Survey integrators keep asking us for a small remote-controlled boat that measures water depth. They'd buy it from us, set it up for one customer's reservoir, harbour basin or quarry lake, and hand it over. Call it 20 a year, mid-priced. It has to take a standard GNSS antenna (5/8-11 thread, TNC lead, 200 mm across) and a 200 kHz transducer with a 70 mm face and an M24 stem. In a small chop the position fix may stray no more than about 5 cm sideways from the transducer.

It travels in a van with a 2.8 m floor, fully assembled, and goes through a 1 m gate. Ready to run it should stay under 80 kg, so four people can carry it, and it should float another 20 kg of payload. Electrics are 12 V, about 700 W at full power. Surveys run at 2 to 3 knots for four hours, in water down to half a metre, up to 1 km from the operator. Expect sun, salt water, sunken rocks and old rope. A knock while going ahead mustn't end the day, and a fouled propeller mustn't strand it. If the radio link drops or someone hits a stop button, all propulsion stops. If it swamps, I'd like it still floating.

One person should be able to change batteries on the bank without tools, and the integrator's technician should swap a damaged drive on site with hand keys. We're a small plastics and light-metal workshop: no money for steel moulds, and two people do all the assembly.

The designer's answer:

**What the water and the van ask for**

The boat has to float 71 kg, my estimate of its mass, plus 20 kg of payload, and draw well under 500 mm with its propellers down. The structural loads come from the drives. A 312 W trolling motor gives about 1.5 N m at 1,500 rpm, or 236 W at the shaft. For a 225 mm propeller the ideal static thrust is (2 × 1000 × 0.040 × 236²)^(1/3) = 164 N. A real one gives perhaps 110 to 140 N, so I design for 142 N per drive. A handle must take 370 N, just over half the boat's weight.

**One wide hull**

Two slim hulls would be steadier. But at 200 mm wide and 1.6 m of useful length each they offer 0.64 m² of waterplane, so 91 kg sinks them 142 mm, and they need a bridge and more moulds. One hull 2,000 × 850 mm with a flat keel pad and a 14° vee has a section of about 0.045 m² at 80 mm draught. Over 1.3 m of straight bottom that carries 59 kg; the bow and the sunken pods carry the rest. The payload adds about 17 mm.

Hand-laid glass fibre costs too many hours for two people, and 20 a year won't pay for a metal mould. Hull and deck are therefore vacuum-formed in 4 mm ASA, which stands sunlight. Forming asks for sloping sides and generous corners, so the sides flare 8°, the transom rakes 4° and the raised deck slopes. The deck's lip drops over the hull's flange, and the two are bonded there.

**Depth and position on one vertical**

Antenna and transducer share one vertical line, 820 mm from the stern; the antenna stands on a narrow bridge between two hatches. Its top is 537 mm above the transducer's face and its phase centre lies lower, so 5° of roll shifts the fix by less than 537 × sin 5° = 47 mm. The transducer sits in a pocket formed in the keel with its face flush, where trapped air can't cover it. Two runners, 15 mm deep, keep it off the ground.

**Two drives, and both steer**

A single drive is cheaper, but one rope strands it. Two fixed drives steered by differential thrust fail the same test: with one fouled, the other pushes 215 mm off centre and makes 142 × 0.215 = 31 N m of yaw that nothing cancels. If each drive steers, the good one can aim its thrust through the antenna's line, close to the boat's balance point, at atan(215/870) = 14°. I give ±45°, with hard stops at ±50°. The blades sweep 200 mm from each steering axis and the axes are 430 mm apart, so the propellers can't meet.

The thrust acts 325 mm below the lower bush, and the bushes are 109 mm apart. They carry 423 and 565 N. At a friction of 0.2 on a 16 mm radius that is 3.2 N m; I double it for silt and side force. A sealed 5 N m servo through 2:1 gears, less 5% loss, gives 9.5 N m. A ball-detent limiter set to 6.5 N m protects the servo: a sideways knock of about 6.5 × 2 / 0.162 = 80 N at the propeller slips it. It re-engages at one angle only, so the helm keeps its zero.

**Legs that give way to rocks but hold in reverse**

A shear pin would protect the leg once and then end the day. A leg free to swing up would lift under reverse thrust, which makes 142 × 0.403 = 57 N m about the tilt axis. So a sprung hook holds a roller 140 mm from that axis. The spring (4 mm wire, 40 N/mm, compressed 11 mm) gives 440 N on a 28 mm lever. Without friction the hook's 25° flank lets go at 12.32 / (0.036 × tan 25°) = 734 N, or 103 N m. With friction I expect about 150 N m, some 290 N at the skeg, still to be tested. The leg then kicks up and drops back, and thrust ahead should latch it again.

The column is 6061-T6 tube, 24.9 mm outside and 17 mm inside. At that knock its worst section, the keyway's end at the sleeve's mouth, sees 290 N × 425 mm / 1,077 mm³ = 114 MPa nominal, under half of yield; the notch at the keyway's end still has to be worked out for fatigue. It slides up 150 mm for shallow water. A hand lock sets the tilt in 15° steps to 90°.

**Carrying the loads into thin plastic**

Each drive hangs between two laser-cut aluminium cheeks. Four bolts reach a plate bonded inside the transom and a fifth reaches one under the deck. An ABS knee behind each bracket ties transom, floor and deck together. Dowels place the cheeks; the lower one sits in a slot, so scatter in the dowel pitch can't jam assembly. The tilt block is milled from glass-filled nylon, with end play for the swelling of wet nylon.

At this volume I keep mostly to laser-cut sheet, sawn bar and turned pieces. The gear covers are printed in PA12, since 40 sets a year don't pay for a mould.

**Power, cables and stopping**

Lithium batteries would weigh about half as much, but the estimate stays under the mass target without them and the price does suffer. Two 12 V 50 Ah sealed lead-acid blocks, 14.5 kg each, stand under the forward hatch to counter the drives. Each keeps its own 60 A fuse, leads and keyed plug. Release two rubber straps, lift the lid, undo two wing nuts, unplug, and lift the battery out.

The feed runs through an isolator and a contactor to a 50 A breaker and a controller for each motor. The stop button and the link-loss switch are in series with the coils of the contactor and the relay that feed motors and servos. A clear panel covers the switch studs. Each motor cable leaves a sealed deck socket, makes a slack loop for steering, tilt and depth, and runs down inside the column. The compass is far forward, away from the drive current.

**Building and servicing it**

The hull is fitted out open: transom plate, knees, side foam, battery pan and switchgear. The deck gets its fittings, foot plates and bow foam on the bench and is then bonded on. Power leads are landed through the aft hatch, and the instrument shelf goes in above them. Each drive is built on the bench and goes on with five bolts and two plugs.

**Check against the brief**

- Van and gate (2.8 m and 1 m): met. Length is 2,473 mm with the legs tilted up 90° and about 2,530 mm at the worst notch, 60°; beam is 850 mm.
- Mass under 80 kg: to be tested on the scales. The estimate is 71 kg, perhaps 75 kg, with closed-cell polyethylene foam of 30 kg/m³, which the workshop cuts from plank. A dense grade of 150 kg/m³ would add about 9 kg and break the limit, so the light grade is binding. Four side handles share 75 kg at about 184 N each; their seats in the deck still need a pull at 370 N.
- 20 kg payload: met for buoyancy, with the side decks about 148 mm above the water, if it sits near the balance point. There is no dedicated mount for it; the integrator must add one.
- Half a metre of water: met, about 352 mm fully loaded with the legs down.
- Antenna and transducer: met. The post has a 5/8-11 stud, and the keel pocket takes the 70 mm face and the M24 stem.
- Fix within 5 cm of the transducer: not shown. At 5° of roll it strays up to 47 mm, before the receiver's own error, and the roll in a small chop is still to be measured; if the total passes 5 cm, the post must be shorter or the fix corrected for roll. The sounder's beam tilts with the boat, so in deep water the spot on the bottom moves further.
- 12 V, about 700 W: met in steady running. Motors and electronics take 638 W; both servos at rated load bring it to 710 W briefly, and starting surges are higher.
- 2 to 3 knots for four hours: to be tested. The propeller's pitch allows 2.1 m/s, and 80% of 1,200 Wh leaves about 225 W for the drives. That is the upper end, since lead-acid gives less in four hours than its 20-hour rating; the hull's drag at 3 knots must be worked out.
- 1 km range: to be tested.
- Knock going ahead: to be tested. Release depends on grease; a dry roller and pivot could raise it to about 230 N m, or 440 N at the skeg, which puts 174 MPa into the column. Backing into a rock has no release at all; that stays open, and the control board must limit speed astern or the leg needs a second release.
- One fouled propeller: met, as the other drive needs 14° of its 45° helm. The control board and contactor are still shared.
- Stop and link loss: met by the circuit; prove it on each boat.
- Floating when swamped: not shown yet, still to be proved afloat. Foam (78 L), skins (about 15 L) and batteries (11 L) give 104 L against at most 95 kg, payload included: a margin under a tenth, on estimates. If the weighed boat uses it up, the bow blocks must grow. The side blocks already reach almost up to the side decks: lower ones, with 30 L less foam, would leave about 74 L, which is next to no margin unladen and some 20 kg short with the payload. The blocks hide the screws of the side handles, so these are secured with thread-locker before the deck goes on and can't be reached afterwards. Before the first delivery, flood that boat in fresh water with 20 kg aboard, and with equal weights in place of its switchgear and instruments, which a soaking would ruin, and see that it stays up.
- Batteries without tools and drives with hand keys: met. Two straps and two wing nuts free the batteries; 4 and 5 mm keys undo a drive's five bolts.
- Salt and sun: to be tested. Stainless fasteners in coated aluminium need rinsing and inspection.
- Mid price: not costed; parts and assembly hours must be priced before release.

Two more trade-offs: ashore the boat lies level only with its legs up, and it has a leak probe but no bilge pump.

design.py (build123d, millimetres) builds the pieces and their assembly, and ends with product, the parts list, where each made piece names the folder of its shop programs. Its other words: bodies: what moves as one, the first standing still; joins: how the copies of a body hold; joints: a tree, each at 0 in the pose drawn; stops: copies that meet at the end of a range; couples: gears, screws, belts and cables; followers: pushed along until they touch; springs: their two ends; cables: drawn only; order: each copy with the way it comes from, and how far; show: about six seconds of the product at work; bends: pressed aside as the other moves; yearly: how many are made in a year; spec: the ratings, loads, sizes and flows of such a product; drives: what moves each axis; tools: tool points with their payload; balances: it walks, flies, swims or balances. Part 1 of 4:

FILE: design.py
"""Remote-controlled hydrographic survey boat with two steered electric outboards."""
from functools import cache
from math import acos, atan2, cos, degrees, hypot, pi, radians, sin, sqrt, tan

from build123d import *


# X runs forward from the stern lip, Y to port, Z up from the tips of the skegs.

# ---- Hull and deck
LENGTH, HALF_BEAM = 2000, 425
BOW_TURN, BOW_R, QUARTER_R = 57, 45, 30  # the sides turn in by this angle to the rounded stem
WALL = 4  # vacuum-formed ASA
EDGE_R, ROOT_R, LIP_R, COAMING_EDGE_R = 10, 5, 12, 15  # outside and inside corners of the formed skins
GUNWALE_Z, LIP_Z, LIP_DRAFT, SIDE_DECK_Z = 516, 488, 3, 500
GUNWALE_W, GUNWALE_SLOPE, BROW_R, BANK_R = 38, 38, 14, 8
OVERHANG, FLANGE_INSET = 27, 14  # the hull's side and the edge of its bonding flange, in from the lip
SIDE_FLARE, BOW_RAKE, TRANSOM_RAKE, STEM_R = 8, 29, 4, 26
KEEL_Z, KEEL_HALF, DEADRISE, KEEL_R = 255, 135, 14, 80  # flat keel pad and shallow vee
RUNNER_AT, RUNNER, RUNNER_BEVEL = (700, 110), (1200, 20, 15), 60  # two runners keep the bottom and the drain off the ground
RECESS, RECESS_SLOPE = (120, 90, 12), 40  # a pocket formed in the keel houses the transducer
ROCKER_X, ROCKER_R, CHINE_R = 1340, 1800, 20  # the bottom sweeps up to the stem
TRUNK_AFT, TRUNK_FRONT, TRUNK_HALF, TRUNK_FRONT_HALF = 90, 1782, 305, 85  # at its foot
TRUNK_Z, TRUNK_SLOPE, TRUNK_TURN, TRUNK_R, TRUNK_EDGE_R = 540, 50, 30, 64, 24
KNUCKLE_X, FOREDECK_FALL = 1555, 3

# ---- Coaming, hatches and antenna bridge
BRIDGE_X = 820  # middle of the coaming; antenna and transducer stand here
COAMING_L, COAMING_W, COAMING_R, COAMING_Z, COAMING_SLOPE = 1154, 356, 24, 572, 25
HATCH_PITCH = 640
HATCH_X = (BRIDGE_X - HATCH_PITCH / 2, BRIDGE_X + HATCH_PITCH / 2)
RIM_L, RIM_W, RIM_R, RIM_Z, RIM_SLOPE = 462, 312, 20, 588, 20  # raised rim under each lid
OPENING_L, OPENING_W, OPENING_R = 420, 268, 20
LID_L, LID_W, LID_R, LID_H, LID_WALL = 480, 330, 18, 20, 3
FRAME_TUBE, FRAME_WALL, FRAME_R, STIFFENER_L, RIB_PITCH = 15, 1.5, 0.5, 380, 180  # a welded frame under each lid carries the pull of its latches to its ends
ACCESS_D, VENT_D = 8.5, 3  # holes in the frame, for the keeper's screw and for welding
BOX_L, BOX_W, BOX_R, BOX_H, BOX_WALL, BOX_SLOPE = 54, 284, 14, 60, 3, 14
BOX_FLANGE_L, BOX_FLANGE_W, BOX_GASKET_T, BOX_GASKET_SEATED = 116, 330, 3, 2
HATCH_GASKET_W, HATCH_GASKET_T, HATCH_GASKET_SEATED = 8, 8, 5.9
BOX_BOLTS = [(x, y) for x in (-51, 51) for y in (-120, 120)]
POST_D, POST_H, POST_FOOT_D, POST_NECK, POST_NECK_L = 26, 52, 34, 12, 14
STUD_D, STUD_PITCH, STUD_L = 15.875, 25.4 / 11, 20  # 5/8-11 UNC survey thread
POST_PLATE = (36, 120)  # backs the top of the box
ANTENNA_D, ANTENNA_H = 200, 106
TNC_D, TNC_PITCH, TNC_L, TNC_GRIP, TNC_OUTLET = 25.4 * 7 / 16, 25.4 / 28, 12, 9, (-14, 0, 17)  # 7/16-28 UNEF jacks and their angled plugs
ANTENNA_JACK_Y, BOX_JACK_Y, JACK_FLANGE = 48, 80, 3  # the lead runs outside, from beside the antenna's mount to the top of the box

# ---- Deck fittings
HANDLE_D, HANDLE_SPAN, HANDLE_H, HANDLE_R, HANDLE_TAP = 12, 110, 48, 20, 15
HANDLES = [(x, y) for x in (338, 1262) for y in (-358, 358)] + [(1872, 0)]
PLATE_T, BACKING_W = 3, 20  # sheet for backing plates and transom plates
LATCH_Y, LATCH_Z, KEEPER_Y = 204, 550, 112
STRAP_W, STRAP_T, STRAP_EYE = 12, 6, 14.5
GRIP_D, GRIP_L, GRIP_AT = 12, 50, (30, 16)  # the strap's T-handle, inboard of the keeper and above the lid
ANCHOR_W, ANCHOR_H, ANCHOR_WALL, ANCHOR_L, ANCHOR_OVER = 17, 15, 2, 30, 7
LATCH_SPACER = (4.2, 6, ANCHOR_W - 2 * ANCHOR_WALL)  # bore, outside and length
ANCHOR_BOLTS = (0, 16)  # outboard of the latch pin
KEEPER_D, KEEPER_HEAD_D, KEEPER_H, KEEPER_TAP = 8, 14, 11, 7
AERIAL_AT, AERIAL_H = (198, 165), 220
STOP_AT, BREATHER_AT = (196, 55), (196, 0)  # behind the aft lid
OUTLET_Z, MOTOR_OUTLET_Y, SERVO_OUTLET_Y = 518, 115, 160  # sockets for the outboards, on the aft slope of the trunk
MOTOR_OUTLET, SERVO_OUTLET, PLUG_SEAT, PLUG_GRIP, PLUG_L = (24, 13), (12, 5), 6, 10, 34  # thread and cable of each socket, and its plug
RECEIVER_Y, RISER_Y, STUB_H = -85, 40, 38  # control receiver and cable hole under the antenna box

# ---- Outboard brackets; X and Z of their pieces count from the tilt axis
DRIVE_Y, PIVOT_X, PIVOT_Z, COLUMN_OFFSET = 215, 50, 523, 100
TRANSOM_PLATE_Z, TRANSOM_PLATE_W = 437, 590  # bonded inside the transom
MOUNT_W, MOUNT_T, MOUNT_BOLTS, MOUNT_PLAY = 160, 6, (136, 68), 2.4  # the play takes up where the deck comes to lie on the hull
SADDLE_H, SADDLE_T, SADDLE_SCREW_PITCH, MOUNT_SCREW_PITCH = 92, 12, 76, 60
DOWEL_D, DOWEL_L, DOWEL_PITCH, DOWEL_DEPTH = 5, 12, 44, 7.5  # they place the cheeks on the saddle
DOWEL_SLOT = (7, 5.05)  # length and width of the cheek's slot for the lower dowel, which takes up the scatter of their pitch
FOOT_X, FOOT_SIDE, CHEEK_TAP, FOOT_PLATE = 167, 20, 13, (40, 60)
KNEE_Y, KNEE_T, KNEE_FRONT, KNEE_RIM, LIMBER = 201, 12, 190, 45, 30  # a web behind each bracket ties transom, bottom and deck together
CHEEK_GAP, CHEEK_T, CHEEK_TOP, CHEEK_RIM = 51, 5, 62, 18
LOCK_R, LOCK_ANGLE, TILT_STEP, TILT_RANGE = 90, 34, 15, 90  # the lock pin stands so far aft of plumb
NOTCH_D, SLOT_W, QUADRANT_T, CHEEK_HEEL = 14, 8, 6, (-61, 30)  # the heel: up the mount plate and out from it
QUADRANT_SEAT, QUADRANT_BREAST, QUADRANT_ROOM, QUADRANT_THROAT = (10, 13), (-28, 22), 3, -38  # its edge below and above the pawl's stud; its web ahead of the notches, up the mount plate and clear of it
PAWL_AT, PAWL_T, PAWL_EYE, PAWL_REACH, PAWL_ANGLE = (-50, 23), 12, 9, 36, 144  # the reverse lock: its pivot, up the mount plate and out from it, and the way to the roller
HOOK_FLANK, HOOK_THROAT, HOOK_BACK, HOOK_RAMP = 25, 12, 22, [(60, 3), (76, 18)]  # the steep flank holds the roller, the shallow ramp lets it back in
TAIL_L, TAIL_R, FORK_W, FORK_DEPTH, MOUNT_TAB = 28, 7, 7, 15, (40, 14)  # the pawl's forked tail, and the tab of the mount plate that it rests on
ROLLER_D, TRIP_STUD_D, TRIP_STUD_L, TRIP_SPIGOT_L, TRIP_FLANGE_D, TRIP_FLANGE_T, TRIP_FLATS = 20, 8, 18, 4, 18, 3, 15
TRIP_SPRING, TRIP_SPRING_L, TRIP_SPRING_FREE, TRIP_COILS = (24, 4), 50, 61, 7  # outside and wire; its 440 N hold the leg to about 150 N m, and a hard stop makes 89
TRIP_BOLT_L, CUP_T, CUP_SPIGOT, PAWL_LIFT, SEAT_TRAVEL = 90, 2, (15, 8), 12, 6.2  # the spring's seats, and how far the roller lifts pawl and seat
E_CLIP, E_CLIP_GROOVE_W, TRIP_FLOAT = (6, 12, 0.7), 0.75, 0.3  # DIN 6799 6: groove, outside and thickness; end play of pawl and roller
LOCK_BORE, LOCK_DEPTH, LOCK_BODY_L, LOCK_LAND_D, LOCK_NECK_D, LOCK_TRAVEL, LOCK_STUD = 16, 42, 20, 13, 7, QUADRANT_T + 1, 10
KNOB_D, KNOB_H, LOCK_SPRING = 22, 14, (14, 1.2)  # the spring: outside and wire
BLOCK_W, BLOCK_TOP, BLOCK_BOTTOM, BLOCK_BOSS, BARREL_WALL = 50, 42, -90, 13, 7
BLOCK_NECK, BLOCK_THROAT, HEEL_TOP = -55, -48, 20  # room for the stern lip, and top of the face that bears on the saddle
PIVOT_D, PIVOT_HEAD_D, PIVOT_HEAD_H, PIVOT_THREAD_L, PIVOT_BORE = 10, 16, 5, 13, 10.2
PIVOT_FLOAT = 0.5  # the nut seats on the pin's shoulder and leaves the quadrant free
PIVOT_FLATS, LOCK_FLATS, POST_FLATS = 13, (6, 5), (22, 12)  # for spanners: across, and long
HELM, HELM_STOP = 45, 50  # the controller's limit, and the hard stop
LUG_NEAR, LUG_FAR, LUG_W, LUG_BRACE, KEY_ACCESS_D = 25, 42, 20, 28, 10.5  # the block's stop lug stands so far aft of the column, in a gap of the gear
BUSH_D, BUSH_L, BUSH_FLANGE_D, BUSH_FLANGE_T = 38, 25, 44, 2
BUSH_PRESS, BUSH_PLAY, SWELL_ROOM = 0.08, 0.3, 0.8  # the press closes the bushes, and wet nylon grows 0.5 %
SLEEVE_D, SLEEVE_HEAD_H, SLEEVE_FLAT, SLEEVE_TAIL, SLEEVE_TAP = 32, 22, 21, 5, 11
CLIP_D, CLIP_GROOVE_W, CLIP_T = 30.3, 1.6, 1.5  # DIN 471 32 x 1.5
COLLAR_D, COLLAR_H, EAR_W, EAR_L, CLAMP_X, SLIT_W = 46, 16, 22, 36, -29, 4
COLLAR_SCREWS, COLLAR_SINK_D, COLLAR_SINK = [(18, a) for a in (-35, 35)], 7.5, 8  # radius and angle of the screws, and their counterbores
STAR_D, STAR_H, STAR_HUB, STAR_STUD = 32, 12, (12, 26), 20  # the clamp's knob
BUFFER_D, BUFFER_T, STOP_WASHER_T, BUFFER_GIVE = 40, 8, 4, 5  # a column that is let go lands on this rubber ring, not on its key
GEAR_MODULE, PINION_TEETH, GEAR_TEETH, PRESSURE_ANGLE, BACKLASH = 2, 17, 34, 20, 0.15  # 2:1 from the servo to the sleeve
PINION_W, GEAR_W, GEAR_BORE, GEAR_SPIGOT_L = 12, 10, 29, 6
GEAR_HUB_H, GAP_R, GAP_CORNER, GAP_DEPTH = 13, 21, 4.5, 10.5  # the hub lifts the clamp above the guard; floor of the gap for the stop lug
GUARD_AFT, GUARD_FRONT, GUARD_W, GUARD_WALL, GUARD_FOOT = -69.5, -25, 49, 2, (11, 3)  # a hood and a pan shut in both gears and the stop
GUARD_R, GUARD_DOME_R, GUARD_ROOM, GUARD_PLAY = 40, 23, 1.5, 0.5  # round the gear and the limiter; room above them, and round hub and lug
GUARD_SCREWS, GUARD_BOLTS, GUARD_TAP = [(-19, y) for y in (-20.3, 20.3)], [(-137, y) for y in (-19, 19)], 10
SERVO_X, SERVO_L, SERVO_W, SERVO_DEPTH, SERVO_H, SERVO_TAP = -37, 58, 30, 38, 18, 14
SERVO_SCREWS = [(x, y) for x in (-34.5, 34.5) for y in (-8, 8)]
SERVO_SHAFT, SERVO_FLAT, SERVO_SHAFT_TAP, SERVO_LEAD_X = (8, 30), 7, 10, -18
LIMITER_D, LIMITER_H, LIMITER_FLANGE_T, LIMITER_HUB_D, LIMITER_SINK, PINION_SCREW_R = 35, 20, 8, 12, 3, 9.5  # ball-detent torque limiter between servo and pinion
COLUMN_D, COLUMN_BORE = 25, 17
DEPTH_RANGE, KEYWAY_W, KEYWAY_DEPTH, GLAND_TAP = (0, 150), 5.2, 1.8, 14
RUN, LEAD_IN = 0.1, 0.6  # running clearance, taken off the shaft, and chamfer of bores

# ---- Bought pods, under water; stations count aft from the column's axis
SHAFT_Z, POD_D, NOSE_TIP, NOSE_JOINT = 120, 84, -86, 26
SOCKET_D, SOCKET_TOP, SOCKET_FLOOR, SOCKET_SCREW, SOCKET_SCREW_L, WELL_FLOOR = 37, 80, 36, 62, 8, 18
SKEG_T, SKEG_ROOT, SKEG_TIP, FIN_T, FIN_TIP, FIN_H = 8, -58, -8, 5, -58, 52
TUBE_L, CAP_L, CAP_BOSS_D, CAP_BOSS_L, SEAM = 96, 16, 30, 6, 0.6
TIE_R, TIE_SINK_D, TIE_SINK = 30.5, 13, 6
SHAFT_D, DRIVE_PIN_AT, DRIVE_PIN_D, DRIVE_PIN_L, HUB_SEAT, SHAFT_END = 10, 149, 3, 24, 172, 192
ANODE_AT, ANODE_D, ANODE_L = 182.8, 24, 18
PROP_PITCH, HUB_D, HUB_END = 85, 80, 186  # 225 across; at 1500 rpm it takes 1.5 N m and pulls about 110 N
PROP_AT = 162  # the blades swing on a radius of 200, so the two propellers can't meet at any helm
BLADE = [(24, 32, 9, 0), (45, 38, 7.5, 0), (70, 36, 5, 2), (92, 28, 3.5, 6), (106, 18, 2.4, 11), (112, 8, 1.8, 14)]  # radius, chord, thickness and skew

# ---- Inside the hull
BEARER_L, BEARER_SIDE, BEARER_Y, BEARER_PITCH, INSERT_L = 340, 20, 80, 280, 10
BATTERY, BATTERY_GAP, TERMINAL, BAIL = (165, 197, 170), 12, (-50, 70), (20, 110, 42)  # 12 V 50 Ah block, sold within 2 mm, and its handle
FOLD_T, FOLD_R, MAT_T, CLINCH_HOLE = 2, 2, 3, 8.7
PAN_SIDE, PAN_FOLD, PAN_PLAY, PAN_CORNER = 22, 75, 3, 8  # the flared sides lead the batteries in
ROD_Y, ROD_L, HOLD_DOWN, WING_TAP = 50, 200, (44, 160, 8), 17  # bar and wing nuts are plastic, since they lie between the posts
FUSE_REACH, FUSE_BAR_T, FUSE_H, FUSE_CUBE, POST_TAP, POLE_D = 30, 3, 30, 22, 11, 16  # fuse block on each plus post
LEAD_D, FUSE_LEAD_Z, RING_LUG = 8, 26, (14, 22, 10)  # 16 mm2 battery leads; the lug's ring, reach and barrel
BOOT_WALL, BOOT_STRETCH, CONNECTOR_GRIP = 2, 0.6, 0.04  # the boots are smaller than what they grip, and the plug's nose is thicker than its socket
CONNECTOR, CONNECTOR_NOSE, CONNECTOR_POLES, CONNECTOR_SCREWS = (48, 36, 16), (15, 31, 11), 16, [(22, y) for y in (-9.5, 9.5)]  # SB50 size
CONNECTOR_AT, PAN_TONGUE = (62, 35), (105, 130)  # the pan's aft side runs on upward and carries a socket for each battery
TRAY_L, TRAY_W, TRAY_T, GEAR_EAR = 400, 240, 4, 14
CONTROLLER_AT, CONTROLLER = (-125, 42), (110, 60, 34)
CONTACTOR_AT, CONTACTOR = (25, -50), (44, 44, 52)
BUS_AT, BUS = (25, 55), (90, 24, 14)
PANEL_X, PANEL_L, PANEL_W, PANEL_T, PANEL_H = 149, 98, 232, 2, 50  # a clear panel over the switches' studs
PANEL_SCREWS = [(x, y) for x in (-42, 42) for y in (-109, 109)]
ISOLATOR_AT, ISOLATOR = (146, -42), (72, 44, 36)  # the switches stand on the tray, studs up
BREAKERS_AT, BREAKER = [(170, 78), (118, 30)], (48, 24, 36)  # they lie athwartships
FUSE_AT, FUSE_HOLDER = (148, -100), (40, 18, 36)
ISOLATOR_NECK, BUTTON_NECK = 22, 12  # they pass through the panel
SHELF_X, SHELF_L, PILLAR_D, PILLAR_H, PILLAR_TAP = -56, 288, 12, 130, 12
PILLARS = [(x, y) for x in (-132, 132) for y in (-110, 110)]
COVER_L, COVER_W, COVER_H, COVER_WALL, COVER_SLOPE, COVER_FLANGE = 236, 164, 64, 2, 5, (284, 204)
COVER_SCREWS = [(x, y) for x in (-134, 134) for y in (-60, 60)]
ENTRY_AT, ENTRY_L, ENTRY_W = (-52, 52), 112, 20  # slot for the cables in the shelf
MODULE_X, MODULE_PITCH, MODULE, MODULE_EAR = 70, 40, (60, 34, 16), 10
BOARD_AT, BOARD_L, BOARD_W, BOARD_T, BOARD_LIFT = (-48, -28), 120, 90, 1.6, 8
BOARD_HOLES = [(x, y) for x in (-56, 56) for y in (-41, 41)]
SOCKETS = {"supply": (-46, 26), "port servo": (-46, 7), "starboard servo": (-46, -12), "stop": (-42, 39), "coil": (-28, 39),
           "port motor": (-13, 39), "starboard motor": (3.5, 39), "compass": (19.5, 39), "leak": (36, 39),
           "GNSS": (53, -27), "sounder": (53, -11), "modem": (53, 6), "receiver": (53, 23)}  # on the control board
SIDE_FOAM, SIDE_FOAM_AT = (1040, 164), (720, 176, 480)  # length, and width at the foot; its middle, inner face and top, which clears the handles' screws
BOW_FOAM, BOW_FOAM_AT = (160, 110, 240), (1470, 110)  # an arm passes between the two
COMPASS_X, COMPASS_PAD = 1660, (96, 44, 12)  # under the foredeck, far from the drive current
TRANSDUCER_D, TRANSDUCER_H, TRANSDUCER_STEM, TRANSDUCER_GASKET_T, TRANSDUCER_RING_T = 70, 10, 24, 2, 10  # its face is flush with the keel, where air in the recess can't cover it
DRAIN_X, PROBE_AT, PROBE = 95, (150, 40), (30, 16, 10)  # drain and leak probe, at the aft end of the floor

# ---- Standard parts and bought units
PITCH = {3: 0.5, 4: 0.7, 5: 0.8, 6: 1, 8: 1.25}
CLEAR = {3: 3.4, 4: 4.5, 5: 5.5, 6: 6.6, 8: 9}
LARGE_WASHER, THICK_WASHER, SMALL_WASHER = (6.4, 18, 1.6), (6.4, 17, 3), (4.3, 9, 0.8)  # ISO 7093 M6, DIN 7349 M6 and ISO 7089 M4
M8_WASHER = (8.4, 16, 1.6)  # ISO 7089 M8
SUNK_HEAD = 13.44  # ISO 10642 M6
ACROSS_FLATS = {3: 5.5, 4: 7, 5: 8, 6: 10, 8: 13}
GASKET_SEATED = 0.85  # of its thickness, for flat rubber
GLAND_D, GLAND_H, GLAND_NECK_L = 20, 28, 15  # on top of each column
BUSHING_L, POST_RISE = 11, 8  # threaded necks and terminal posts
CONTROLLER_POSTS = {"plus": (42, -18, 10), "minus": (42, 18, 10), "signal": (42, 0, 7), "motor": (-42, 0, 18)}  # x, y and diameter
CONTACTOR_POSTS = {"in": (12, 8, 12), "out": (-12, 8, 14), "coil": (0, -13, 7)}
BUS_POSTS = [(x, 0, 10) for x in (-33, -11, 11, 33)]
MODULE_POSTS = [(-20, 0, 9), (20, 0, 9)]  # data plug, and aerial or transducer socket
ISOLATOR_POSTS, BREAKER_POSTS, FUSE_POSTS = ([(x, 0, d), (-x, 0, d)] for x, d in ((27, 12), (16, 8), (14, 5)))

# ---- Sizes that follow from these
SLEEVE_SEAT = BLOCK_TOP + BUSH_FLANGE_T
GEAR_Z = SLEEVE_SEAT + SLEEVE_HEAD_H
GEAR_TOP = GEAR_Z + GEAR_W
COLLAR_Z = GEAR_TOP + GEAR_HUB_H
LIMITER_Z = GEAR_Z + PINION_W
GUARD_SEAT, GUARD_TOP = CHEEK_TOP + 1, GEAR_TOP + GUARD_ROOM + GUARD_WALL
BUFFER_Z = COLLAR_Z + COLLAR_H
KEY_Z = SLEEVE_SEAT + SLEEVE_HEAD_H / 2
CLIP_AT = BLOCK_BOTTOM - BUSH_FLANGE_T - SLEEVE_SEAT - SWELL_ROOM
COLUMN_FOOT, COLUMN_TOP = SHAFT_Z + SOCKET_FLOOR, PIVOT_Z + BUFFER_Z + BUFFER_T
COLUMN_L = COLUMN_TOP - COLUMN_FOOT
KEYWAY_L = DEPTH_RANGE[1] - DEPTH_RANGE[0] + 5 + BUFFER_GIVE
KEYWAY_AT = PIVOT_Z + KEY_Z - COLUMN_FOOT + (BUFFER_GIVE - sum(DEPTH_RANGE)) / 2
HORN_X = GEAR_MODULE * (PINION_TEETH + GEAR_TEETH) / 2 - COLUMN_OFFSET
PIVOT_GRIP = CHEEK_GAP + 2 * CHEEK_T + QUADRANT_T + PIVOT_FLOAT
PAWL_Y = CHEEK_GAP / 2 + CHEEK_T + QUADRANT_T + TRIP_FLANGE_T
TRIP_BOLT_AT = (PAWL_Y + PAWL_T / 2, PAWL_AT[0] - TAIL_L)
RECESS_Z = KEEL_Z + RECESS[2]
CAP_AT = NOSE_JOINT + TUBE_L
LOCK_LAND_L = CHEEK_T + QUADRANT_T
LOCK_SPRING_L = LOCK_DEPTH - LOCK_BODY_L + (CHEEK_GAP - BLOCK_W) / 2
RIB_L = 2 * KEEPER_Y - FRAME_TUBE
FLOOR_Z = KEEL_Z + WALL + BEARER_SIDE
TRAY_Z = FLOOR_Z + TRAY_T
SHELF_Z = TRAY_Z + PILLAR_H + TRAY_T
BATTERY_Z = FLOOR_Z + FOLD_T + MAT_T
LID_Z = RIM_Z + HATCH_GASKET_SEATED + LID_WALL
BOX_FOOT_Z = COAMING_Z + BOX_GASKET_SEATED
SOCKET_SCREW_TIP = SOCKET_D / 2 - SOCKET_SCREW_L
PAN_L, PAN_W = 2 * BATTERY[0] + BATTERY_GAP + 2 * PAN_PLAY, BATTERY[1] + 2 * PAN_PLAY
BEARER_SCREWS = [(x, y) for x in (-BEARER_PITCH / 2, BEARER_PITCH / 2) for y in (-BEARER_Y, BEARER_Y)]
CONTROLLERS = [(CONTROLLER_AT[0], side * CONTROLLER_AT[1]) for side in (1, -1)]
MODULES = [(MODULE_X, k * MODULE_PITCH) for k in (-1, 0, 1)]
ON_FLOOR = (Align.CENTER, Align.CENTER, Align.MIN)
HANGING = (Align.CENTER, Align.CENTER, Align.MAX)


# ======== Shapes that several pieces share

def sind(angle):
    return sin(radians(angle))


def cosd(angle):
    return cos(radians(angle))


def tand(angle):
    return tan(radians(angle))


def polar(radius, angle, centre=(0, 0)):
    return (centre[0] + radius * cosd(angle), centre[1] + radius * sind(angle))


def level(part, z):
    """The edges that lie at this height."""
    return part.edges().filter_by(lambda e: all(abs(e.position_at(u).Z - z) < 0.01 for u in (0, 0.5, 1)))


def bow_arc(half, front, front_half, turn, nose):
    """Radius of the arc by which a side turns in to the bow, and the X at which it starts."""
    radius = (half - front_half - nose * cosd(turn)) / (1 - cosd(turn))
    return radius, front - nose - (radius - nose) * sind(turn)


def boat_plan(plane, aft, half, front, front_half, turn, nose, corner):
    """An outline with a square stern, straight sides, and arcs that turn in to a round or blunt bow."""
    radius, shoulder = bow_arc(half, front, front_half, turn, nose)
    cheek = polar(nose, 90 - turn, (front - nose, front_half))
    side = [(aft, half - corner), (aft + corner, half), (shoulder, half), cheek, (front, front_half)]
    points = [(x, -y) for x, y in side] + side[::-1]
    radii = [corner, 0, radius, nose, 0, nose, radius, 0, corner, 0]
    with BuildSketch(plane) as plan:
        with BuildLine():
            for start, end, r in zip(points, points[1:] + points[:1], radii):
                if r:
                    RadiusArc(start, end, -r)
                elif start != end:
                    Line(start, end)
        make_face()
    return plan.sketch


def gunwale_plan(z, inset):
    return boat_plan(Plane.XY.offset(z), inset, HALF_BEAM - inset, LENGTH - inset, 0, BOW_TURN, BOW_R - inset, QUARTER_R - inset)


def mound(length, width, corner, top, bottom, skin, slope, edge=EDGE_R):
    """A rounded block with sloping sides, sized at its top; skin gives the face that lies so far inside it."""
    grow = (top - bottom) * tand(slope) - skin / cosd(slope)
    with BuildPart() as block:
        with BuildSketch(Plane.XY.offset(bottom)):
            RectangleRounded(length + 2 * grow, width + 2 * grow, corner + grow)
        extrude(amount=top - skin - bottom, taper=slope)
        fillet(level(block, top - skin), edge - skin)
    return block.part


def side_deck_hollow(skin):
    """What lies inside the gunwale and above the side decks; it is open at the stern, where the decks drain."""
    above = 5
    inset = GUNWALE_W - above * tand(GUNWALE_SLOPE) - skin / cosd(GUNWALE_SLOPE)
    nose = BOW_R + GUNWALE_W / 2 - inset
    plan = boat_plan(Plane((0, 0, GUNWALE_Z + above), (1, 0, 0), (0, 0, -1)), -150, HALF_BEAM - inset, LENGTH - inset - 3, 0, BOW_TURN, nose, 60)
    with BuildPart() as hollow:
        extrude(plan, amount=GUNWALE_Z + above - SIDE_DECK_Z + skin, taper=GUNWALE_SLOPE)
        fillet(level(hollow, SIDE_DECK_Z - skin), BANK_R + skin)
    return hollow.part


def gunwale_block(skin, bottom, inset, draft):
    """A block of the boat's outline, whose top lies so far under the gunwale and the side decks."""
    with BuildPart() as block:
        extrude(gunwale_plan(bottom, inset), amount=GUNWALE_Z - skin - bottom, taper=draft)
        add(side_deck_hollow(skin), mode=Mode.SUBTRACT)
        banks = block.faces().filter_by(lambda f: abs(f.normal_at().Z - sind(GUNWALE_SLOPE)) < 0.05)
        fillet([e for bank in banks for e in level(bank, GUNWALE_Z - skin)], BROW_R - skin)
    return block.part


def trunk(skin):
    """The raised middle of the deck, whose top falls away ahead of the knuckle."""
    below, top = 8, TRUNK_Z - skin
    grow = below * tand(TRUNK_SLOPE) - skin / cosd(TRUNK_SLOPE)
    plan = boat_plan(Plane.XY.offset(SIDE_DECK_Z - below), TRUNK_AFT - grow, TRUNK_HALF + grow, TRUNK_FRONT + grow,
                     TRUNK_FRONT_HALF, TRUNK_TURN, TRUNK_R + grow, TRUNK_R + grow)
    with BuildPart() as block:
        extrude(plan, amount=top + 2 - SIDE_DECK_Z + below, taper=TRUNK_SLOPE)
        with BuildSketch(Plane.XZ):
            Polygon((0, top), (KNUCKLE_X, top), (LENGTH, top - (LENGTH - KNUCKLE_X) * tand(FOREDECK_FALL)), (LENGTH, top + 50), (0, top + 50), align=None)
        extrude(amount=HALF_BEAM, both=True, mode=Mode.SUBTRACT)
        tops = block.faces().filter_by(lambda f: f.normal_at().Z > 0.99)
        fillet([e for f in tops for e in f.edges() if abs(e.center().X - KNUCKLE_X) > 0.01], TRUNK_EDGE_R - skin)
    return block.part


@cache
def deck_form(skin, bottom, ease=0):
    """The deck as a solid block: its outside, or with skin = WALL the face that lies on the forming tool, whose edges may be eased."""
    with BuildPart() as form:
        add(gunwale_block(skin, bottom, skin + (bottom - LIP_Z) * tand(LIP_DRAFT), LIP_DRAFT))
        lip = form.faces().filter_by(lambda f: f.bounding_box().min.Z < bottom + 0.1 < f.bounding_box().max.Z - 1)
        fillet([e for f in lip for e in f.edges() if e.bounding_box().min.Z > bottom + 1], LIP_R - skin + ease)
        add(trunk(skin))
        fillet(form.edges(Select.NEW), ROOT_R + skin)
        with Locations((BRIDGE_X, 0)):
            add(mound(COAMING_L, COAMING_W, COAMING_R, COAMING_Z, TRUNK_Z - 10, skin, COAMING_SLOPE, COAMING_EDGE_R + ease))
        fillet(form.edges(Select.NEW), ROOT_R + skin)
        with Locations(*[(x, 0) for x in HATCH_X]):
            add(mound(RIM_L, RIM_W, RIM_R, RIM_Z, COAMING_Z - 6, skin, RIM_SLOPE, COAMING_EDGE_R + ease))
        fillet(form.edges(Select.NEW), ROOT_R + skin)
    return form.part


def transom_plane(z, y=0, out=0):
    """A plane on the transom, or so far out from it: X to starboard, Y up the transom, Z aft."""
    x = OVERHANG + (GUNWALE_Z - WALL - z) * tand(TRANSOM_RAKE)
    return Plane((x, y, z), (0, -1, 0), (-cosd(TRANSOM_RAKE), 0, -sind(TRANSOM_RAKE))).offset(out)


@cache
def hull_form(skin):
    """The hull as a solid block: flared sides, a raked transom, and a shallow vee bottom that sweeps up at the bow and has a recess for the transducer."""
    radius, shoulder = bow_arc(HALF_BEAM, LENGTH, 0, BOW_TURN, BOW_R)
    inset, lift = OVERHANG + skin * cosd(19), skin * sind(19)  # square to the mean flare of side and bow
    down = Vector(-tand(BOW_RAKE), -tand(SIDE_FLARE), -1)
    with BuildPart() as side:
        with BuildSketch(Plane(Vector(0, 0, GUNWALE_Z - WALL + lift) - down * 15)):
            with BuildLine():
                bow = CenterArc((shoulder, HALF_BEAM - radius), radius - inset, 0, 90)
                Polyline(bow @ 1, (-100, HALF_BEAM - inset), (-100, HALF_BEAM - radius), bow @ 0)
            make_face()
        extrude(amount=down.length * 300, dir=down)
    pad, keel = KEEL_HALF - skin * tand(DEADRISE / 2), KEEL_Z + skin
    with BuildPart() as bottom:
        with BuildSketch(Plane.YZ.offset(ROCKER_X)) as vee:
            rise = keel + (500 - pad) * tand(DEADRISE)
            Polygon((-pad, keel), (pad, keel), (500, rise), (500, 800), (-500, 800), (-500, rise), align=None)
            fillet(vee.vertices().group_by(Axis.Y)[0], KEEL_R - skin)
        section = vee.sketch.faces()
        extrude(amount=-ROCKER_X)
        revolve(section, Axis((ROCKER_X, 0, KEEL_Z + ROCKER_R), (0, -1, 0)), 30)
    with BuildPart() as form:
        add(side.part)
        mirror(side.part, Plane.XZ, mode=Mode.INTERSECT)
        split(bisect_by=transom_plane(KEEL_Z, out=-skin), keep=Keep.BOTTOM)
        corners = form.edges().filter_by(lambda e: e.bounding_box().size.Z > 200 and not 100 < e.center().X < 1500)
        fillet(corners, STEM_R - skin)
        add(bottom.part, mode=Mode.INTERSECT)
        sides = form.faces().filter_by(lambda f: f.bounding_box().max.Z > GUNWALE_Z)
        fillet([e for f in sides for e in f.edges() if e.bounding_box().max.Z < GUNWALE_Z], CHINE_R - skin)
        with Locations((BRIDGE_X, 0)):
            add(mound(*RECESS[:2], TRANSDUCER_D / 2, RECESS_Z, KEEL_Z - 5, -skin, RECESS_SLOPE), mode=Mode.SUBTRACT)
        fillet(form.edges(Select.NEW), CHINE_R - skin)
    return form.part


def hull_surround(skin):
    """What lies round the hull under its bonding flange: outside it, or with skin = WALL round the forming tool."""
    with BuildPart() as surround:
        add(gunwale_block(2 * WALL - skin, KEEL_Z - 20 - skin, -40, 0))
        add(hull_form(skin), mode=Mode.SUBTRACT)
        fillet(surround.edges(Select.NEW), ROOT_R + skin)
    return surround.part


def lid_form(skin, bottom):
    return mound(LID_L, LID_W, LID_R, LID_H, bottom, skin, COAMING_SLOPE)


def hat_form(length, width, corner, height, wall, slope, skin, margin=40):
    """A mound on a flat sheet: its outside, or with skin = wall the forming tool."""
    with BuildPart() as form:
        with Locations((0, 0, wall - skin)):
            Box(length + 2 * margin + 30, width + 2 * margin + 30, 15, align=HANGING)
        add(mound(length, width, corner, height, -2, skin, slope))
        fillet(form.edges(Select.NEW), 2 + skin)
    return form.part


def box_form(skin, margin=40):
    return hat_form(BOX_L, BOX_W, BOX_R, BOX_H, BOX_WALL, BOX_SLOPE, skin, margin)


def cover_form(skin, margin=40):
    return hat_form(COVER_L, COVER_W, LID_R, COVER_H, COVER_WALL, COVER_SLOPE, skin, margin)


def turned(*outline):
    """A body of revolution about Z, from corners (diameter, z)."""
    with BuildPart() as body:
        with BuildSketch(Plane.XZ):
            Polygon(*[(d / 2, z) for d, z in outline], align=None)
        revolve(axis=Axis.Z)
    return body.part


def drill_point(d):
    return d / 2 / tand(59)


def tapped(d, depth):
    """A blind tapped hole down from z = 0, drilled three pitches deeper than its thread."""
    core, floor = d - PITCH[d], -depth - 3 * PITCH[d]
    return turned((0, 0), (d, 0), (d, -depth), (core, -depth), (core, floor), (0, floor - drill_point(core)))


def lead_in(d):
    """The chamfer at the mouth of a bore that runs down from z = 0."""
    return turned((0, 0), (d + 2 * LEAD_IN, 0), (d, -LEAD_IN), (0, -LEAD_IN))


def spanner_flats(across, top, length):
    """What is milled off two sides of a round piece, down from this height."""
    with BuildPart() as flats:
        with Locations((across, 0, top), (-across, 0, top)):
            Box(across, 2 * across, length, align=HANGING)
    return flats.part


def facing(origin, way):
    """A place whose Z points this way."""
    return Plane(origin, z_dir=way).location


def ears(at, size, ear):
    """The two screw places of a unit that has an ear at each end."""
    return [(at[0] + way * (size[0] + ear) / 2, at[1]) for way in (-1, 1)]


def shifted(points, by):
    return [(x + by[0], y + by[1]) for x, y in points]


def slope_place(y):
    """A place on the aft slope of the trunk, with Z out of the deck."""
    x = TRUNK_AFT + (OUTLET_Z - SIDE_DECK_Z) * tand(TRUNK_SLOPE)
    return Plane((x, y, OUTLET_Z), (0, 1, 0), (-cosd(TRUNK_SLOPE), 0, sind(TRUNK_SLOPE))).location


def lock_place(tilt=0):
    """X and Z of the lock pin at this tilt."""
    return polar(LOCK_R, 270 - LOCK_ANGLE - tilt)


def on_transom(up, out):
    """X and Z of the point that lies so far up the transom from the middle of its plates, and so far out from it."""
    point = transom_plane(TRANSOM_PLATE_Z, out=out).from_local_coords((0, up))
    return (point.X, point.Z)


def on_mount(up, out):
    """The same from the face of a mount plate, counted from the tilt axis."""
    x, z = on_transom(up, MOUNT_T + out)
    return (x - PIVOT_X, z - PIVOT_Z)


def roller_place():
    """It lies where a line from the pawl's pivot touches its path round the tilt axis."""
    return polar(PAWL_REACH, PAWL_ANGLE + TRANSOM_RAKE, on_mount(*PAWL_AT))


def corners_at(sketch, *points):
    return sketch.vertices().filter_by(lambda v: any((Vector(v) - Vector(p)).length < 0.01 for p in points))


# ======== Hull, deck and what stands on it

def hull_holes():
    bolts = [transom_plane(TRANSOM_PLATE_Z).location * Pos(x, y) for x, y in transom_bolts()]
    keel = [(facing((x, 0, z), (0, 0, -1)), d + 0.5) for x, z, d in ((DRAIN_X, KEEL_Z, 20), (BRIDGE_X, RECESS_Z, TRANSDUCER_STEM))]
    return [*((place, CLEAR[6]) for place in bolts), *keel]


def transom_bolts():
    return [(side * DRIVE_Y + a * MOUNT_BOLTS[0] / 2, b * MOUNT_BOLTS[1] / 2) for side in (-1, 1) for a in (-1, 1) for b in (-1, 1)]


def make_hull():
    with BuildPart() as hull:
        extrude(gunwale_plan(KEEL_Z - 10, FLANGE_INSET), amount=GUNWALE_Z - KEEL_Z + 10)
        add(hull_surround(WALL), mode=Mode.INTERSECT)
        add(hull_surround(0), mode=Mode.SUBTRACT)
        for place, d in hull_holes():
            with Locations(place):
                Cylinder(d / 2, 3 * WALL, mode=Mode.SUBTRACT)
    return hull.part


def make_keel_runner():
    length, width, height = RUNNER
    with BuildPart() as runner:
        with BuildSketch(Plane.XZ):
            Trapezoid(length, height, 90 - RUNNER_BEVEL, rotation=180, align=(Align.CENTER, Align.MIN))
        extrude(amount=width / 2, both=True)
    return runner.part


def handle_feet():
    return [(x + way * HANDLE_SPAN / 2, y) for x, y in HANDLES for way in (-1, 1)]


def latch_places():
    """Each latch's pin, with Y outboard."""
    return [Location((x, side * LATCH_Y, LATCH_Z), (0, 0, 90 - side * 90)) for x in HATCH_X for side in (1, -1)]


def anchor_bolts():
    return [(x, side * (LATCH_Y + y)) for x in HATCH_X for side in (1, -1) for y in ANCHOR_BOLTS]


def receiver_bolts():
    return [(BRIDGE_X, RECEIVER_Y + y) for y, _ in ears((0, 0), MODULE, MODULE_EAR)]


def deck_holes():
    """Diameter and places of each kind of hole."""
    on = lambda z, points: [Pos(x, y, z) for x, y in points]
    return [
        (CLEAR[6], on(SIDE_DECK_Z, handle_feet()) + on(TRUNK_Z, [(FOOT_X, DRIVE_Y), (FOOT_X, -DRIVE_Y)])),
        (CLEAR[4], on(TRUNK_Z, anchor_bolts()) + on(COAMING_Z, shifted(BOX_BOLTS, (BRIDGE_X, 0)))),
        (CLEAR[3], on(COAMING_Z, receiver_bolts())),
        (12.5, [slope_place(side * SERVO_OUTLET_Y) for side in (1, -1)] + on(TRUNK_Z, [BREATHER_AT, AERIAL_AT])),
        (20.5, on(COAMING_Z, [(BRIDGE_X, RISER_Y)])),
        (22.5, on(TRUNK_Z, [STOP_AT])),
        (24.5, [slope_place(side * MOTOR_OUTLET_Y) for side in (1, -1)]),
    ]


def hatch_openings():
    with BuildSketch(Plane.XY.offset(RIM_Z)) as openings:
        with Locations(*[(x, 0) for x in HATCH_X]):
            RectangleRounded(OPENING_L, OPENING_W, OPENING_R)
    return openings.sketch


def make_deck():
    with BuildPart() as deck:
        add(deck_form(0, LIP_Z))
        add(deck_form(WALL, LIP_Z - 18), mode=Mode.SUBTRACT)
        extrude(hatch_openings(), amount=-2 * WALL, mode=Mode.SUBTRACT)
        for d, places in deck_holes():
            with Locations(*places):
                Cylinder(d / 2, 3 * WALL, mode=Mode.SUBTRACT)
    return deck.part


def make_hatch_lid():
    with BuildPart() as lid:
        add(lid_form(0, 0))
        add(lid_form(LID_WALL, -10), mode=Mode.SUBTRACT)
        with Locations((0, KEEPER_Y, LID_H), (0, -KEEPER_Y, LID_H)):
            Hole(CLEAR[4] / 2)
    return lid.part


def frame_tube(length):
    """A square tube along X that hangs under z = 0."""
    with BuildPart() as tube:
        with BuildSketch(Plane.YZ):
            with Locations((0, -FRAME_TUBE / 2)):
                RectangleRounded(FRAME_TUBE, FRAME_TUBE, FRAME_R)
                Rectangle(FRAME_TUBE - 2 * FRAME_WALL, FRAME_TUBE - 2 * FRAME_WALL, mode=Mode.SUBTRACT)
        extrude(amount=length / 2, both=True)
    return tube.part


def make_lid_stiffener():
    with BuildPart() as stiffener:
        add(frame_tube(STIFFENER_L))
        with Locations(facing((0, 0, -FRAME_TUBE), (0, 0, -1))):
            CounterBoreHole(CLEAR[4] / 2, ACCESS_D / 2, FRAME_TUBE / 2)
    return stiffener.part


def make_lid_rib():
    with BuildPart() as rib:
        add(frame_tube(RIB_L))
        with Locations(facing((0, 0, -FRAME_TUBE), (0, 0, -1))):
            Hole(VENT_D / 2, FRAME_TUBE / 2)
    return rib.part


def make_hatch_gasket():
    with BuildPart() as gasket:
        with BuildSketch():
            RectangleRounded(OPENING_L + 2 * HATCH_GASKET_W, OPENING_W + 2 * HATCH_GASKET_W, OPENING_R + HATCH_GASKET_W)
            RectangleRounded(OPENING_L, OPENING_W, OPENING_R, mode=Mode.SUBTRACT)
        extrude(amount=HATCH_GASKET_T)
    return gasket.part


def make_antenna_box():
    with BuildPart() as box:
        with BuildSketch():
            RectangleRounded(BOX_FLANGE_L, BOX_FLANGE_W, BOX_R)
            with Locations(*BOX_BOLTS):
                Circle(CLEAR[4] / 2, mode=Mode.SUBTRACT)
            with Locations((0, 0), (0, BOX_JACK_Y)):
                Circle(POST_NECK / 2 + 0.25, mode=Mode.SUBTRACT)
        extrude(amount=BOX_H + 5)
        add(box_form(0), mode=Mode.INTERSECT)
        add(box_form(BOX_WALL), mode=Mode.SUBTRACT)
    return box.part


def make_box_gasket():
    with BuildPart() as gasket:
        with BuildSketch():
            RectangleRounded(BOX_FLANGE_L, BOX_FLANGE_W, BOX_R)
            RectangleRounded(BOX_FLANGE_L - 32, BOX_FLANGE_W - 16, BOX_R + 10, mode=Mode.SUBTRACT)
            with Locations(*BOX_BOLTS):
                Circle(CLEAR[4] / 2, mode=Mode.SUBTRACT)
        extrude(amount=BOX_GASKET_T)
    return gasket.part


def make_antenna_post():
    """M12 x 1 below, 5/8-11 UNC above, each with its relief."""
    with BuildPart() as post:
        add(turned((0, -POST_NECK_L), (POST_NECK - 2, -POST_NECK_L), (POST_NECK, 1 - POST_NECK_L), (POST_NECK, -2.5), (POST_NECK - 2, -2.5), (POST_NECK - 2, 0),
                   (POST_FOOT_D, 0), (POST_FOOT_D, 3), (POST_D, 7), (POST_D, POST_H), (12.5, POST_H), (12.5, POST_H + 4), (STUD_D, POST_H + 4),
                   (STUD_D, POST_H + STUD_L - 1.5), (STUD_D - 3, POST_H + STUD_L), (0, POST_H + STUD_L)))
        add(spanner_flats(POST_FLATS[0], POST_H, POST_FLATS[1]), mode=Mode.SUBTRACT)
    return post.part


def make_post_plate():
    with BuildPart() as plate:
        with BuildSketch():
            RectangleRounded(*POST_PLATE, 6)
            Circle(POST_NECK / 2 + 0.25, mode=Mode.SUBTRACT)
        extrude(amount=PLATE_T)
    return plate.part


def make_handle():
    half = HANDLE_SPAN / 2
    with BuildPart() as handle:
        with BuildLine(Plane.XZ):
            FilletPolyline((-half, 0), (-half, HANDLE_H), (half, HANDLE_H), (half, 0), radius=HANDLE_R)
        with BuildSketch():
            with Locations((-half, 0)):
                Circle(HANDLE_D / 2)
        sweep()
        with Locations(*[facing((x, 0, 0), (0, 0, -1)) for x in (-half, half)]):
            add(tapped(6, HANDLE_TAP), mode=Mode.SUBTRACT)
    return handle.part


def make_backing_plate():
    with BuildPart() as plate:
        with BuildSketch():
            SlotCenterToCenter(HANDLE_SPAN, BACKING_W)
            with GridLocations(HANDLE_SPAN, 0, 2, 1):
                Circle(CLEAR[6] / 2, mode=Mode.SUBTRACT)
        extrude(amount=PLATE_T)
    return plate.part


def make_latch_anchor():
    """A length of channel; the strap turns on a spacer that is bolted between its legs."""
    with BuildPart() as anchor:
        with Locations((0, ANCHOR_L / 2 - ANCHOR_OVER, 0)):
            Box(ANCHOR_W, ANCHOR_L, ANCHOR_H, align=ON_FLOOR)
            with Locations((0, 0, ANCHOR_WALL)):
                Box(ANCHOR_W - 2 * ANCHOR_WALL, ANCHOR_L, ANCHOR_H, align=ON_FLOOR, mode=Mode.SUBTRACT)
        with Locations(*[(0, y) for y in ANCHOR_BOLTS]):
            Hole(CLEAR[4] / 2)
        with Locations(facing((0, 0, LATCH_Z - TRUNK_Z), (1, 0, 0))):
            Hole(CLEAR[4] / 2)
    return anchor.part


def make_latch_keeper():
    """Its thread is blind, so that no water follows the screw through the lid."""
    with BuildPart() as keeper:
        add(turned((0, 0), (KEEPER_D, 0), (KEEPER_D, STRAP_T + 0.5), (KEEPER_HEAD_D, STRAP_T + 0.5), (KEEPER_HEAD_D, KEEPER_H - 2), (KEEPER_D, KEEPER_H), (0, KEEPER_H)))
        with Locations(facing((0, 0, 0), (0, 0, -1))):
            add(tapped(4, KEEPER_TAP), mode=Mode.SUBTRACT)
    return keeper.part


# ======== Outboard brackets and steering

def make_transom_plate():
    """Bonded inside the transom; its clinch nuts let each outboard come off from outside."""
    with BuildPart() as plate:
        with BuildSketch():
            RectangleRounded(TRANSOM_PLATE_W, SADDLE_H, 10)
            with Locations(*transom_bolts()):
                Circle(CLINCH_HOLE / 2, mode=Mode.SUBTRACT)
        extrude(amount=PLATE_T)
    return plate.part


def make_foot_plate():
    with BuildPart() as plate:
        with BuildSketch():
            RectangleRounded(*FOOT_PLATE, 8)
            Circle(CLINCH_HOLE / 2, mode=Mode.SUBTRACT)
        extrude(amount=PLATE_T)
    return plate.part


def make_knee():
    """Bonded to transom, transom plate, bottom, deck and foot plate; its lower corner is cut off to let water pass."""
    floor = KEEL_Z + WALL / cosd(DEADRISE) + (KNEE_Y + KNEE_T / 2 - KEEL_HALF) * tand(DEADRISE)
    deck, top, under = SIDE_DECK_Z - WALL, TRUNK_Z - WALL - PLATE_T, -SADDLE_H / 2 - 1
    skin = lambda up: on_transom(up, -WALL)
    plate = lambda up: on_transom(up, -WALL - PLATE_T)
    slope = lambda z: (TRUNK_AFT + (z - SIDE_DECK_Z) * tand(TRUNK_SLOPE) + WALL / cosd(TRUNK_SLOPE), z)
    limber, head = skin(floor + LIMBER - TRANSOM_PLATE_Z), plate(SADDLE_H / 2)
    with BuildPart() as knee:
        with BuildSketch() as outline:
            Polygon((limber[0] + LIMBER, floor), (KNEE_FRONT, floor), (KNEE_FRONT, top), slope(top), slope(deck), (head[0], deck), head, plate(under), skin(under), limber, align=None)
            fillet(corners_at(outline, slope(top)), 12)
            with Locations((limber[0] + KNEE_RIM, floor + KNEE_RIM)):
                RectangleRounded(KNEE_FRONT - limber[0] - 2 * KNEE_RIM, deck - floor - 2 * KNEE_RIM, 20, align=Align.MIN, mode=Mode.SUBTRACT)
        extrude(amount=KNEE_T)
    return knee.part


def countersunk_head():
    """The head of an ISO 10642 M6 screw, down from z = 0."""
    return turned((0, 0), (SUNK_HEAD, 0), (0, -SUNK_HEAD / 2))


def mount_screws():
    return [(0, way * MOUNT_SCREW_PITCH / 2) for way in (-1, 1)]


def make_mount_plate():
    """Its bolts lie well outside the cheeks, where a driver reaches them from astern; the tab anchors the spring of the reverse lock."""
    (x, y), (width, margin) = TRIP_BOLT_AT, MOUNT_TAB
    with BuildPart() as plate:
        with BuildSketch() as outline:
            Rectangle(MOUNT_W, SADDLE_H)
            with Locations((x, 0)):
                Rectangle(width, margin - y, align=(Align.CENTER, Align.MAX))
            fillet(outline.vertices(), 7)
            with GridLocations(*MOUNT_BOLTS, 2, 2):
                Circle((CLEAR[6] + MOUNT_PLAY) / 2, mode=Mode.SUBTRACT)
        extrude(amount=MOUNT_T)
        with Locations(*[facing((*place, 0), (0, 0, -1)) for place in (*mount_screws(), TRIP_BOLT_AT)]):
            Hole(CLEAR[6] / 2)
            add(countersunk_head(), mode=Mode.SUBTRACT)
    return plate.part


def side_places(points, z):
    """Places on both ends of a bar that spans the cheeks along X."""
    return [facing((side * CHEEK_GAP / 2, y, z), (side, 0, 0)) for side in (1, -1) for y in points]


def make_saddle():
    with BuildPart() as saddle:
        Box(CHEEK_GAP, SADDLE_H, SADDLE_T, align=ON_FLOOR)
        with Locations(*mount_screws()):
            Hole(3)
        with Locations(*side_places((-SADDLE_SCREW_PITCH / 2, SADDLE_SCREW_PITCH / 2), SADDLE_T / 2)):
            add(tapped(5, CHEEK_TAP), mode=Mode.SUBTRACT)
        with Locations(*side_places((-DOWEL_PITCH / 2, DOWEL_PITCH / 2), SADDLE_T / 2)):
            add(turned((0, 0), (DOWEL_D, 0), (DOWEL_D, -DOWEL_DEPTH - 1), (0, -DOWEL_DEPTH - 1 - drill_point(DOWEL_D))), mode=Mode.SUBTRACT)
    return saddle.part

def make_bracket_foot():
    with BuildPart() as foot:
        Box(CHEEK_GAP, FOOT_SIDE, FOOT_SIDE, align=ON_FLOOR)
        Hole((CLEAR[6] + MOUNT_PLAY) / 2)
        with Locations(*side_places((0,), FOOT_SIDE / 2)):
            add(tapped(5, CHEEK_TAP), mode=Mode.SUBTRACT)
    return foot.part


def cheek_screws():
    return [*(on_mount(way * SADDLE_SCREW_PITCH / 2, SADDLE_T / 2) for way in (1, -1)), (FOOT_X - PIVOT_X, TRUNK_Z + FOOT_SIDE / 2 - PIVOT_Z)]


def cheek_dowels():
    return [on_mount(way * DOWEL_PITCH / 2, SADDLE_T / 2) for way in (1, -1)]


def cheek_rim(heel):
    """Radius of the round aft edge that cheeks and quadrant share, its upper end, and the point where it runs off straight to this heel."""
    rim = LOCK_R + CHEEK_RIM
    return rim, (-sqrt(rim ** 2 - CHEEK_TOP ** 2), CHEEK_TOP), polar(rim, degrees(atan2(heel[1], heel[0]) - acos(rim / hypot(*heel))))


def lock_slot(width):
    with BuildSketch() as slot:
        SlotArc(CenterArc((0, 0), LOCK_R, 270 - LOCK_ANGLE, -TILT_RANGE, mode=Mode.PRIVATE), width)
    return slot.sketch


def dowel_slot():
    """It lies on the lower dowel and points at the upper one."""
    _, lower_dowel = cheek_dowels()
    with BuildSketch() as slot:
        with Locations(lower_dowel):
            SlotOverall(*DOWEL_SLOT, rotation=90 + TRANSOM_RAKE)
    return slot.sketch


def make_cheek():
    """Side plate of a bracket: it hooks round the stern lip, and the lock pin's land runs free in its slot. The upper dowel places it, and the lower one only sets its angle."""
    heel, toe = on_mount(*CHEEK_HEEL), on_mount(CHEEK_HEEL[0], SADDLE_T)
    upper_dowel, _ = cheek_dowels()
    rim, brow, belly = cheek_rim(heel)
    nose, sole, deck = FOOT_X - PIVOT_X + 12, TRUNK_Z - PIVOT_Z + 1, SIDE_DECK_Z - PIVOT_Z + 4
    ramp, under = TRUNK_AFT - PIVOT_X, on_mount(SADDLE_H / 2, 0.5)
    with BuildPart() as cheek:
        with BuildSketch() as outline:
            with BuildLine():
                Polyline(belly, heel, toe, on_mount(-SADDLE_H / 2, 0.5), under, (BLOCK_NECK, under[1]), (BLOCK_NECK, deck), (ramp, deck),
                         (ramp + (sole - deck) * tand(TRUNK_SLOPE), sole), (nose, sole), (nose, sole + FOOT_SIDE), (0, sole + FOOT_SIDE), (HORN_X, CHEEK_TOP), brow)
                RadiusArc(brow, belly, -rim)
            make_face()
            fillet(outline.vertices().filter_by(lambda v: v.Y > sole + 1), 12)
            fillet(outline.vertices().filter_by(lambda v: v.Y < sole + 0.1 and (Vector(v) - Vector(belly)).length > 1), 4)
            add(lock_slot(NOTCH_D), mode=Mode.SUBTRACT)
            add(dowel_slot(), mode=Mode.SUBTRACT)
            for d, places in ((CLEAR[5], cheek_screws()), (DOWEL_D, [upper_dowel]), (TRIP_STUD_D, [on_mount(*PAWL_AT)]), (PIVOT_D, [(0, 0)])):
                with Locations(*places):
                    Circle(d / 2, mode=Mode.SUBTRACT)
        extrude(amount=CHEEK_T)
        with Locations((0, 0, CHEEK_T)):
            add(lead_in(PIVOT_D), mode=Mode.SUBTRACT)
    return cheek.part


def make_quadrant():
    """The notched plate of the tilt lock turns on the pivot pin. Its toe bears on the pawl's stud, which so carries a raised leg; astern the pawl holds it by its roller.
    The broad breast ahead of the notches ties rim and hub together, and lies on the cheek against the twist of the overhung roller."""
    stud, roller = Vector(on_mount(*PAWL_AT)), Vector(roller_place())
    down = stud.normalized()
    seat = stud + down.rotate(Axis.Z, -90) * TRIP_FLANGE_D / 2
    toe, shin = seat + down * QUADRANT_SEAT[0], seat - down * QUADRANT_SEAT[1]
    breast = [on_mount(up, QUADRANT_ROOM) for up in QUADRANT_BREAST]
    heel = tuple(roller + roller.normalized().rotate(Axis.Z, -45) * ROLLER_D)[:2]
    rim, brow, belly = cheek_rim(heel)
    corners = [(BLOCK_NECK, QUADRANT_THROAT), (BLOCK_NECK, -BLOCK_BOSS), (BLOCK_BOSS, -BLOCK_BOSS), (BLOCK_BOSS, BLOCK_BOSS), (HORN_X, CHEEK_TOP), brow]
    with BuildPart() as quadrant:
        with BuildSketch() as outline:
            with BuildLine():
                Polyline(belly, heel, toe, shin, *breast, *corners)
                RadiusArc(brow, belly, -rim)
            make_face()
            fillet(corners_at(outline, heel, shin, *corners), 12)
            fillet(corners_at(outline, toe, *breast), 4)
            add(lock_slot(SLOT_W), mode=Mode.SUBTRACT)
            for d, places in ((NOTCH_D, [lock_place(tilt) for tilt in range(0, TILT_RANGE + 1, TILT_STEP)]), (TRIP_STUD_D, [roller]), (PIVOT_D, [(0, 0)])):
                with Locations(*places):
                    Circle(d / 2, mode=Mode.SUBTRACT)
        extrude(amount=QUADRANT_T)
        with Locations((0, 0, QUADRANT_T)):
            add(lead_in(PIVOT_D), mode=Mode.SUBTRACT)
    return quadrant.part


def pawl_outline():
    """Y runs up the mount plate. The hook's corners count along the line from the pivot to the roller, and across it toward the tilt axis."""
    hook = lambda along, across: polar(across, PAWL_ANGLE - 90, polar(along, PAWL_ANGLE))
    tip, (x, y) = PAWL_REACH + ROLLER_D / 2 / cosd(HOOK_FLANK), (PAWL_AT[1] - TAIL_R, -TAIL_L)
    crest, (ramp, nose) = hook(tip, 0), (hook(*p) for p in HOOK_RAMP)
    throat = [hook(PAWL_REACH - 10, HOOK_THROAT), hook(tip - HOOK_THROAT * tand(HOOK_FLANK), HOOK_THROAT)]
    back = [hook(HOOK_RAMP[0][0], HOOK_BACK), hook(PAWL_REACH / 2, HOOK_BACK), (x + TAIL_R - 2, 0)]
    waist, chin = (x - TAIL_R + 2, -PAWL_EYE - 6), hook(PAWL_EYE, -PAWL_EYE - 1)
    with BuildSketch() as outline:
        Polygon(chin, waist, (waist[0], y), (back[2][0], y), *back[::-1], nose, ramp, crest, *throat[::-1], align=None)
        fillet(corners_at(outline, *throat, waist), 5)
        fillet(corners_at(outline, *back, ramp), 20)
        fillet(corners_at(outline, chin), PAWL_EYE)
        fillet(corners_at(outline, crest), 4)
        fillet(corners_at(outline, nose), 1)
        with Locations((x, y)):
            Circle(TAIL_R)
        fillet(outline.vertices().filter_by(lambda v: abs(hypot(v.X - x, v.Y - y) - TAIL_R) < 0.01 and v.Y > y + 1), 5)
    return outline.sketch


def make_trip_pawl():
    """Hook of the reverse lock. It holds all thrust astern; a leg that strikes lifts it and kicks up, and thrust ahead latches it again."""
    with BuildPart() as pawl:
        extrude(pawl_outline(), amount=PAWL_T)
        Hole(TRIP_STUD_D / 2)
        with Locations((PAWL_AT[1] - TAIL_R, FORK_DEPTH - TAIL_L - TAIL_R, PAWL_T / 2)):
            Box(3 * TAIL_R, FORK_DEPTH + 1, FORK_W, align=(Align.CENTER, Align.MAX, Align.CENTER), mode=Mode.SUBTRACT)
    return pawl.part


def trip_stud(flange):
    """A spigot and an M8 thread for the plate, a flange of this height with flats, and a journal with a clip groove."""
    d, groove, spigot = TRIP_STUD_D - RUN / 2, flange + PAWL_T + TRIP_FLOAT, TRIP_SPIGOT_L
    end = groove + 3
    with BuildPart() as stud:
        add(turned((0, -TRIP_STUD_L), (6, -TRIP_STUD_L), (8, 1 - TRIP_STUD_L), (8, -spigot - 2), (6.2, -spigot - 2), (6.2, -spigot), (d, -spigot), (d, 0),
                   (TRIP_FLANGE_D, 0), (TRIP_FLANGE_D, flange), (d, flange), (d, groove), (E_CLIP[0], groove), (E_CLIP[0], groove + E_CLIP_GROOVE_W),
                   (d, groove + E_CLIP_GROOVE_W), (d, end - 0.5), (d - 1, end), (0, end)))
        add(spanner_flats(TRIP_FLATS, flange, TRIP_FLANGE_T), mode=Mode.SUBTRACT)
    return stud.part


def make_pawl_stud():
    return trip_stud(QUADRANT_T + TRIP_FLANGE_T)


def make_roller_stud():
    return trip_stud(TRIP_FLANGE_T)


def make_trip_roller():
    with BuildPart() as roller:
        Cylinder(ROLLER_D / 2, PAWL_T, align=ON_FLOOR)
        chamfer(roller.edges().filter_by(GeomType.CIRCLE), 0.5)
        Hole(TRIP_STUD_D / 2)
    return roller.part


def make_trip_spring():
    outside, wire = TRIP_SPRING
    with BuildPart() as spring:
        Cylinder(outside / 2, TRIP_SPRING_L, align=ON_FLOOR)
        Hole(outside / 2 - wire)
    return spring.part


def make_spring_seat():
    """One at each end centres the trip spring on its bolt."""
    d, length = CUP_SPIGOT
    with BuildPart() as seat:
        Cylinder(TRIP_SPRING[0] / 2, CUP_T, align=ON_FLOOR)
        Cylinder(d / 2, CUP_T + length, align=ON_FLOOR)
        chamfer(seat.edges().sort_by(Axis.Z)[-1], 1)
        Hole(CLEAR[6] / 2)
    return seat.part
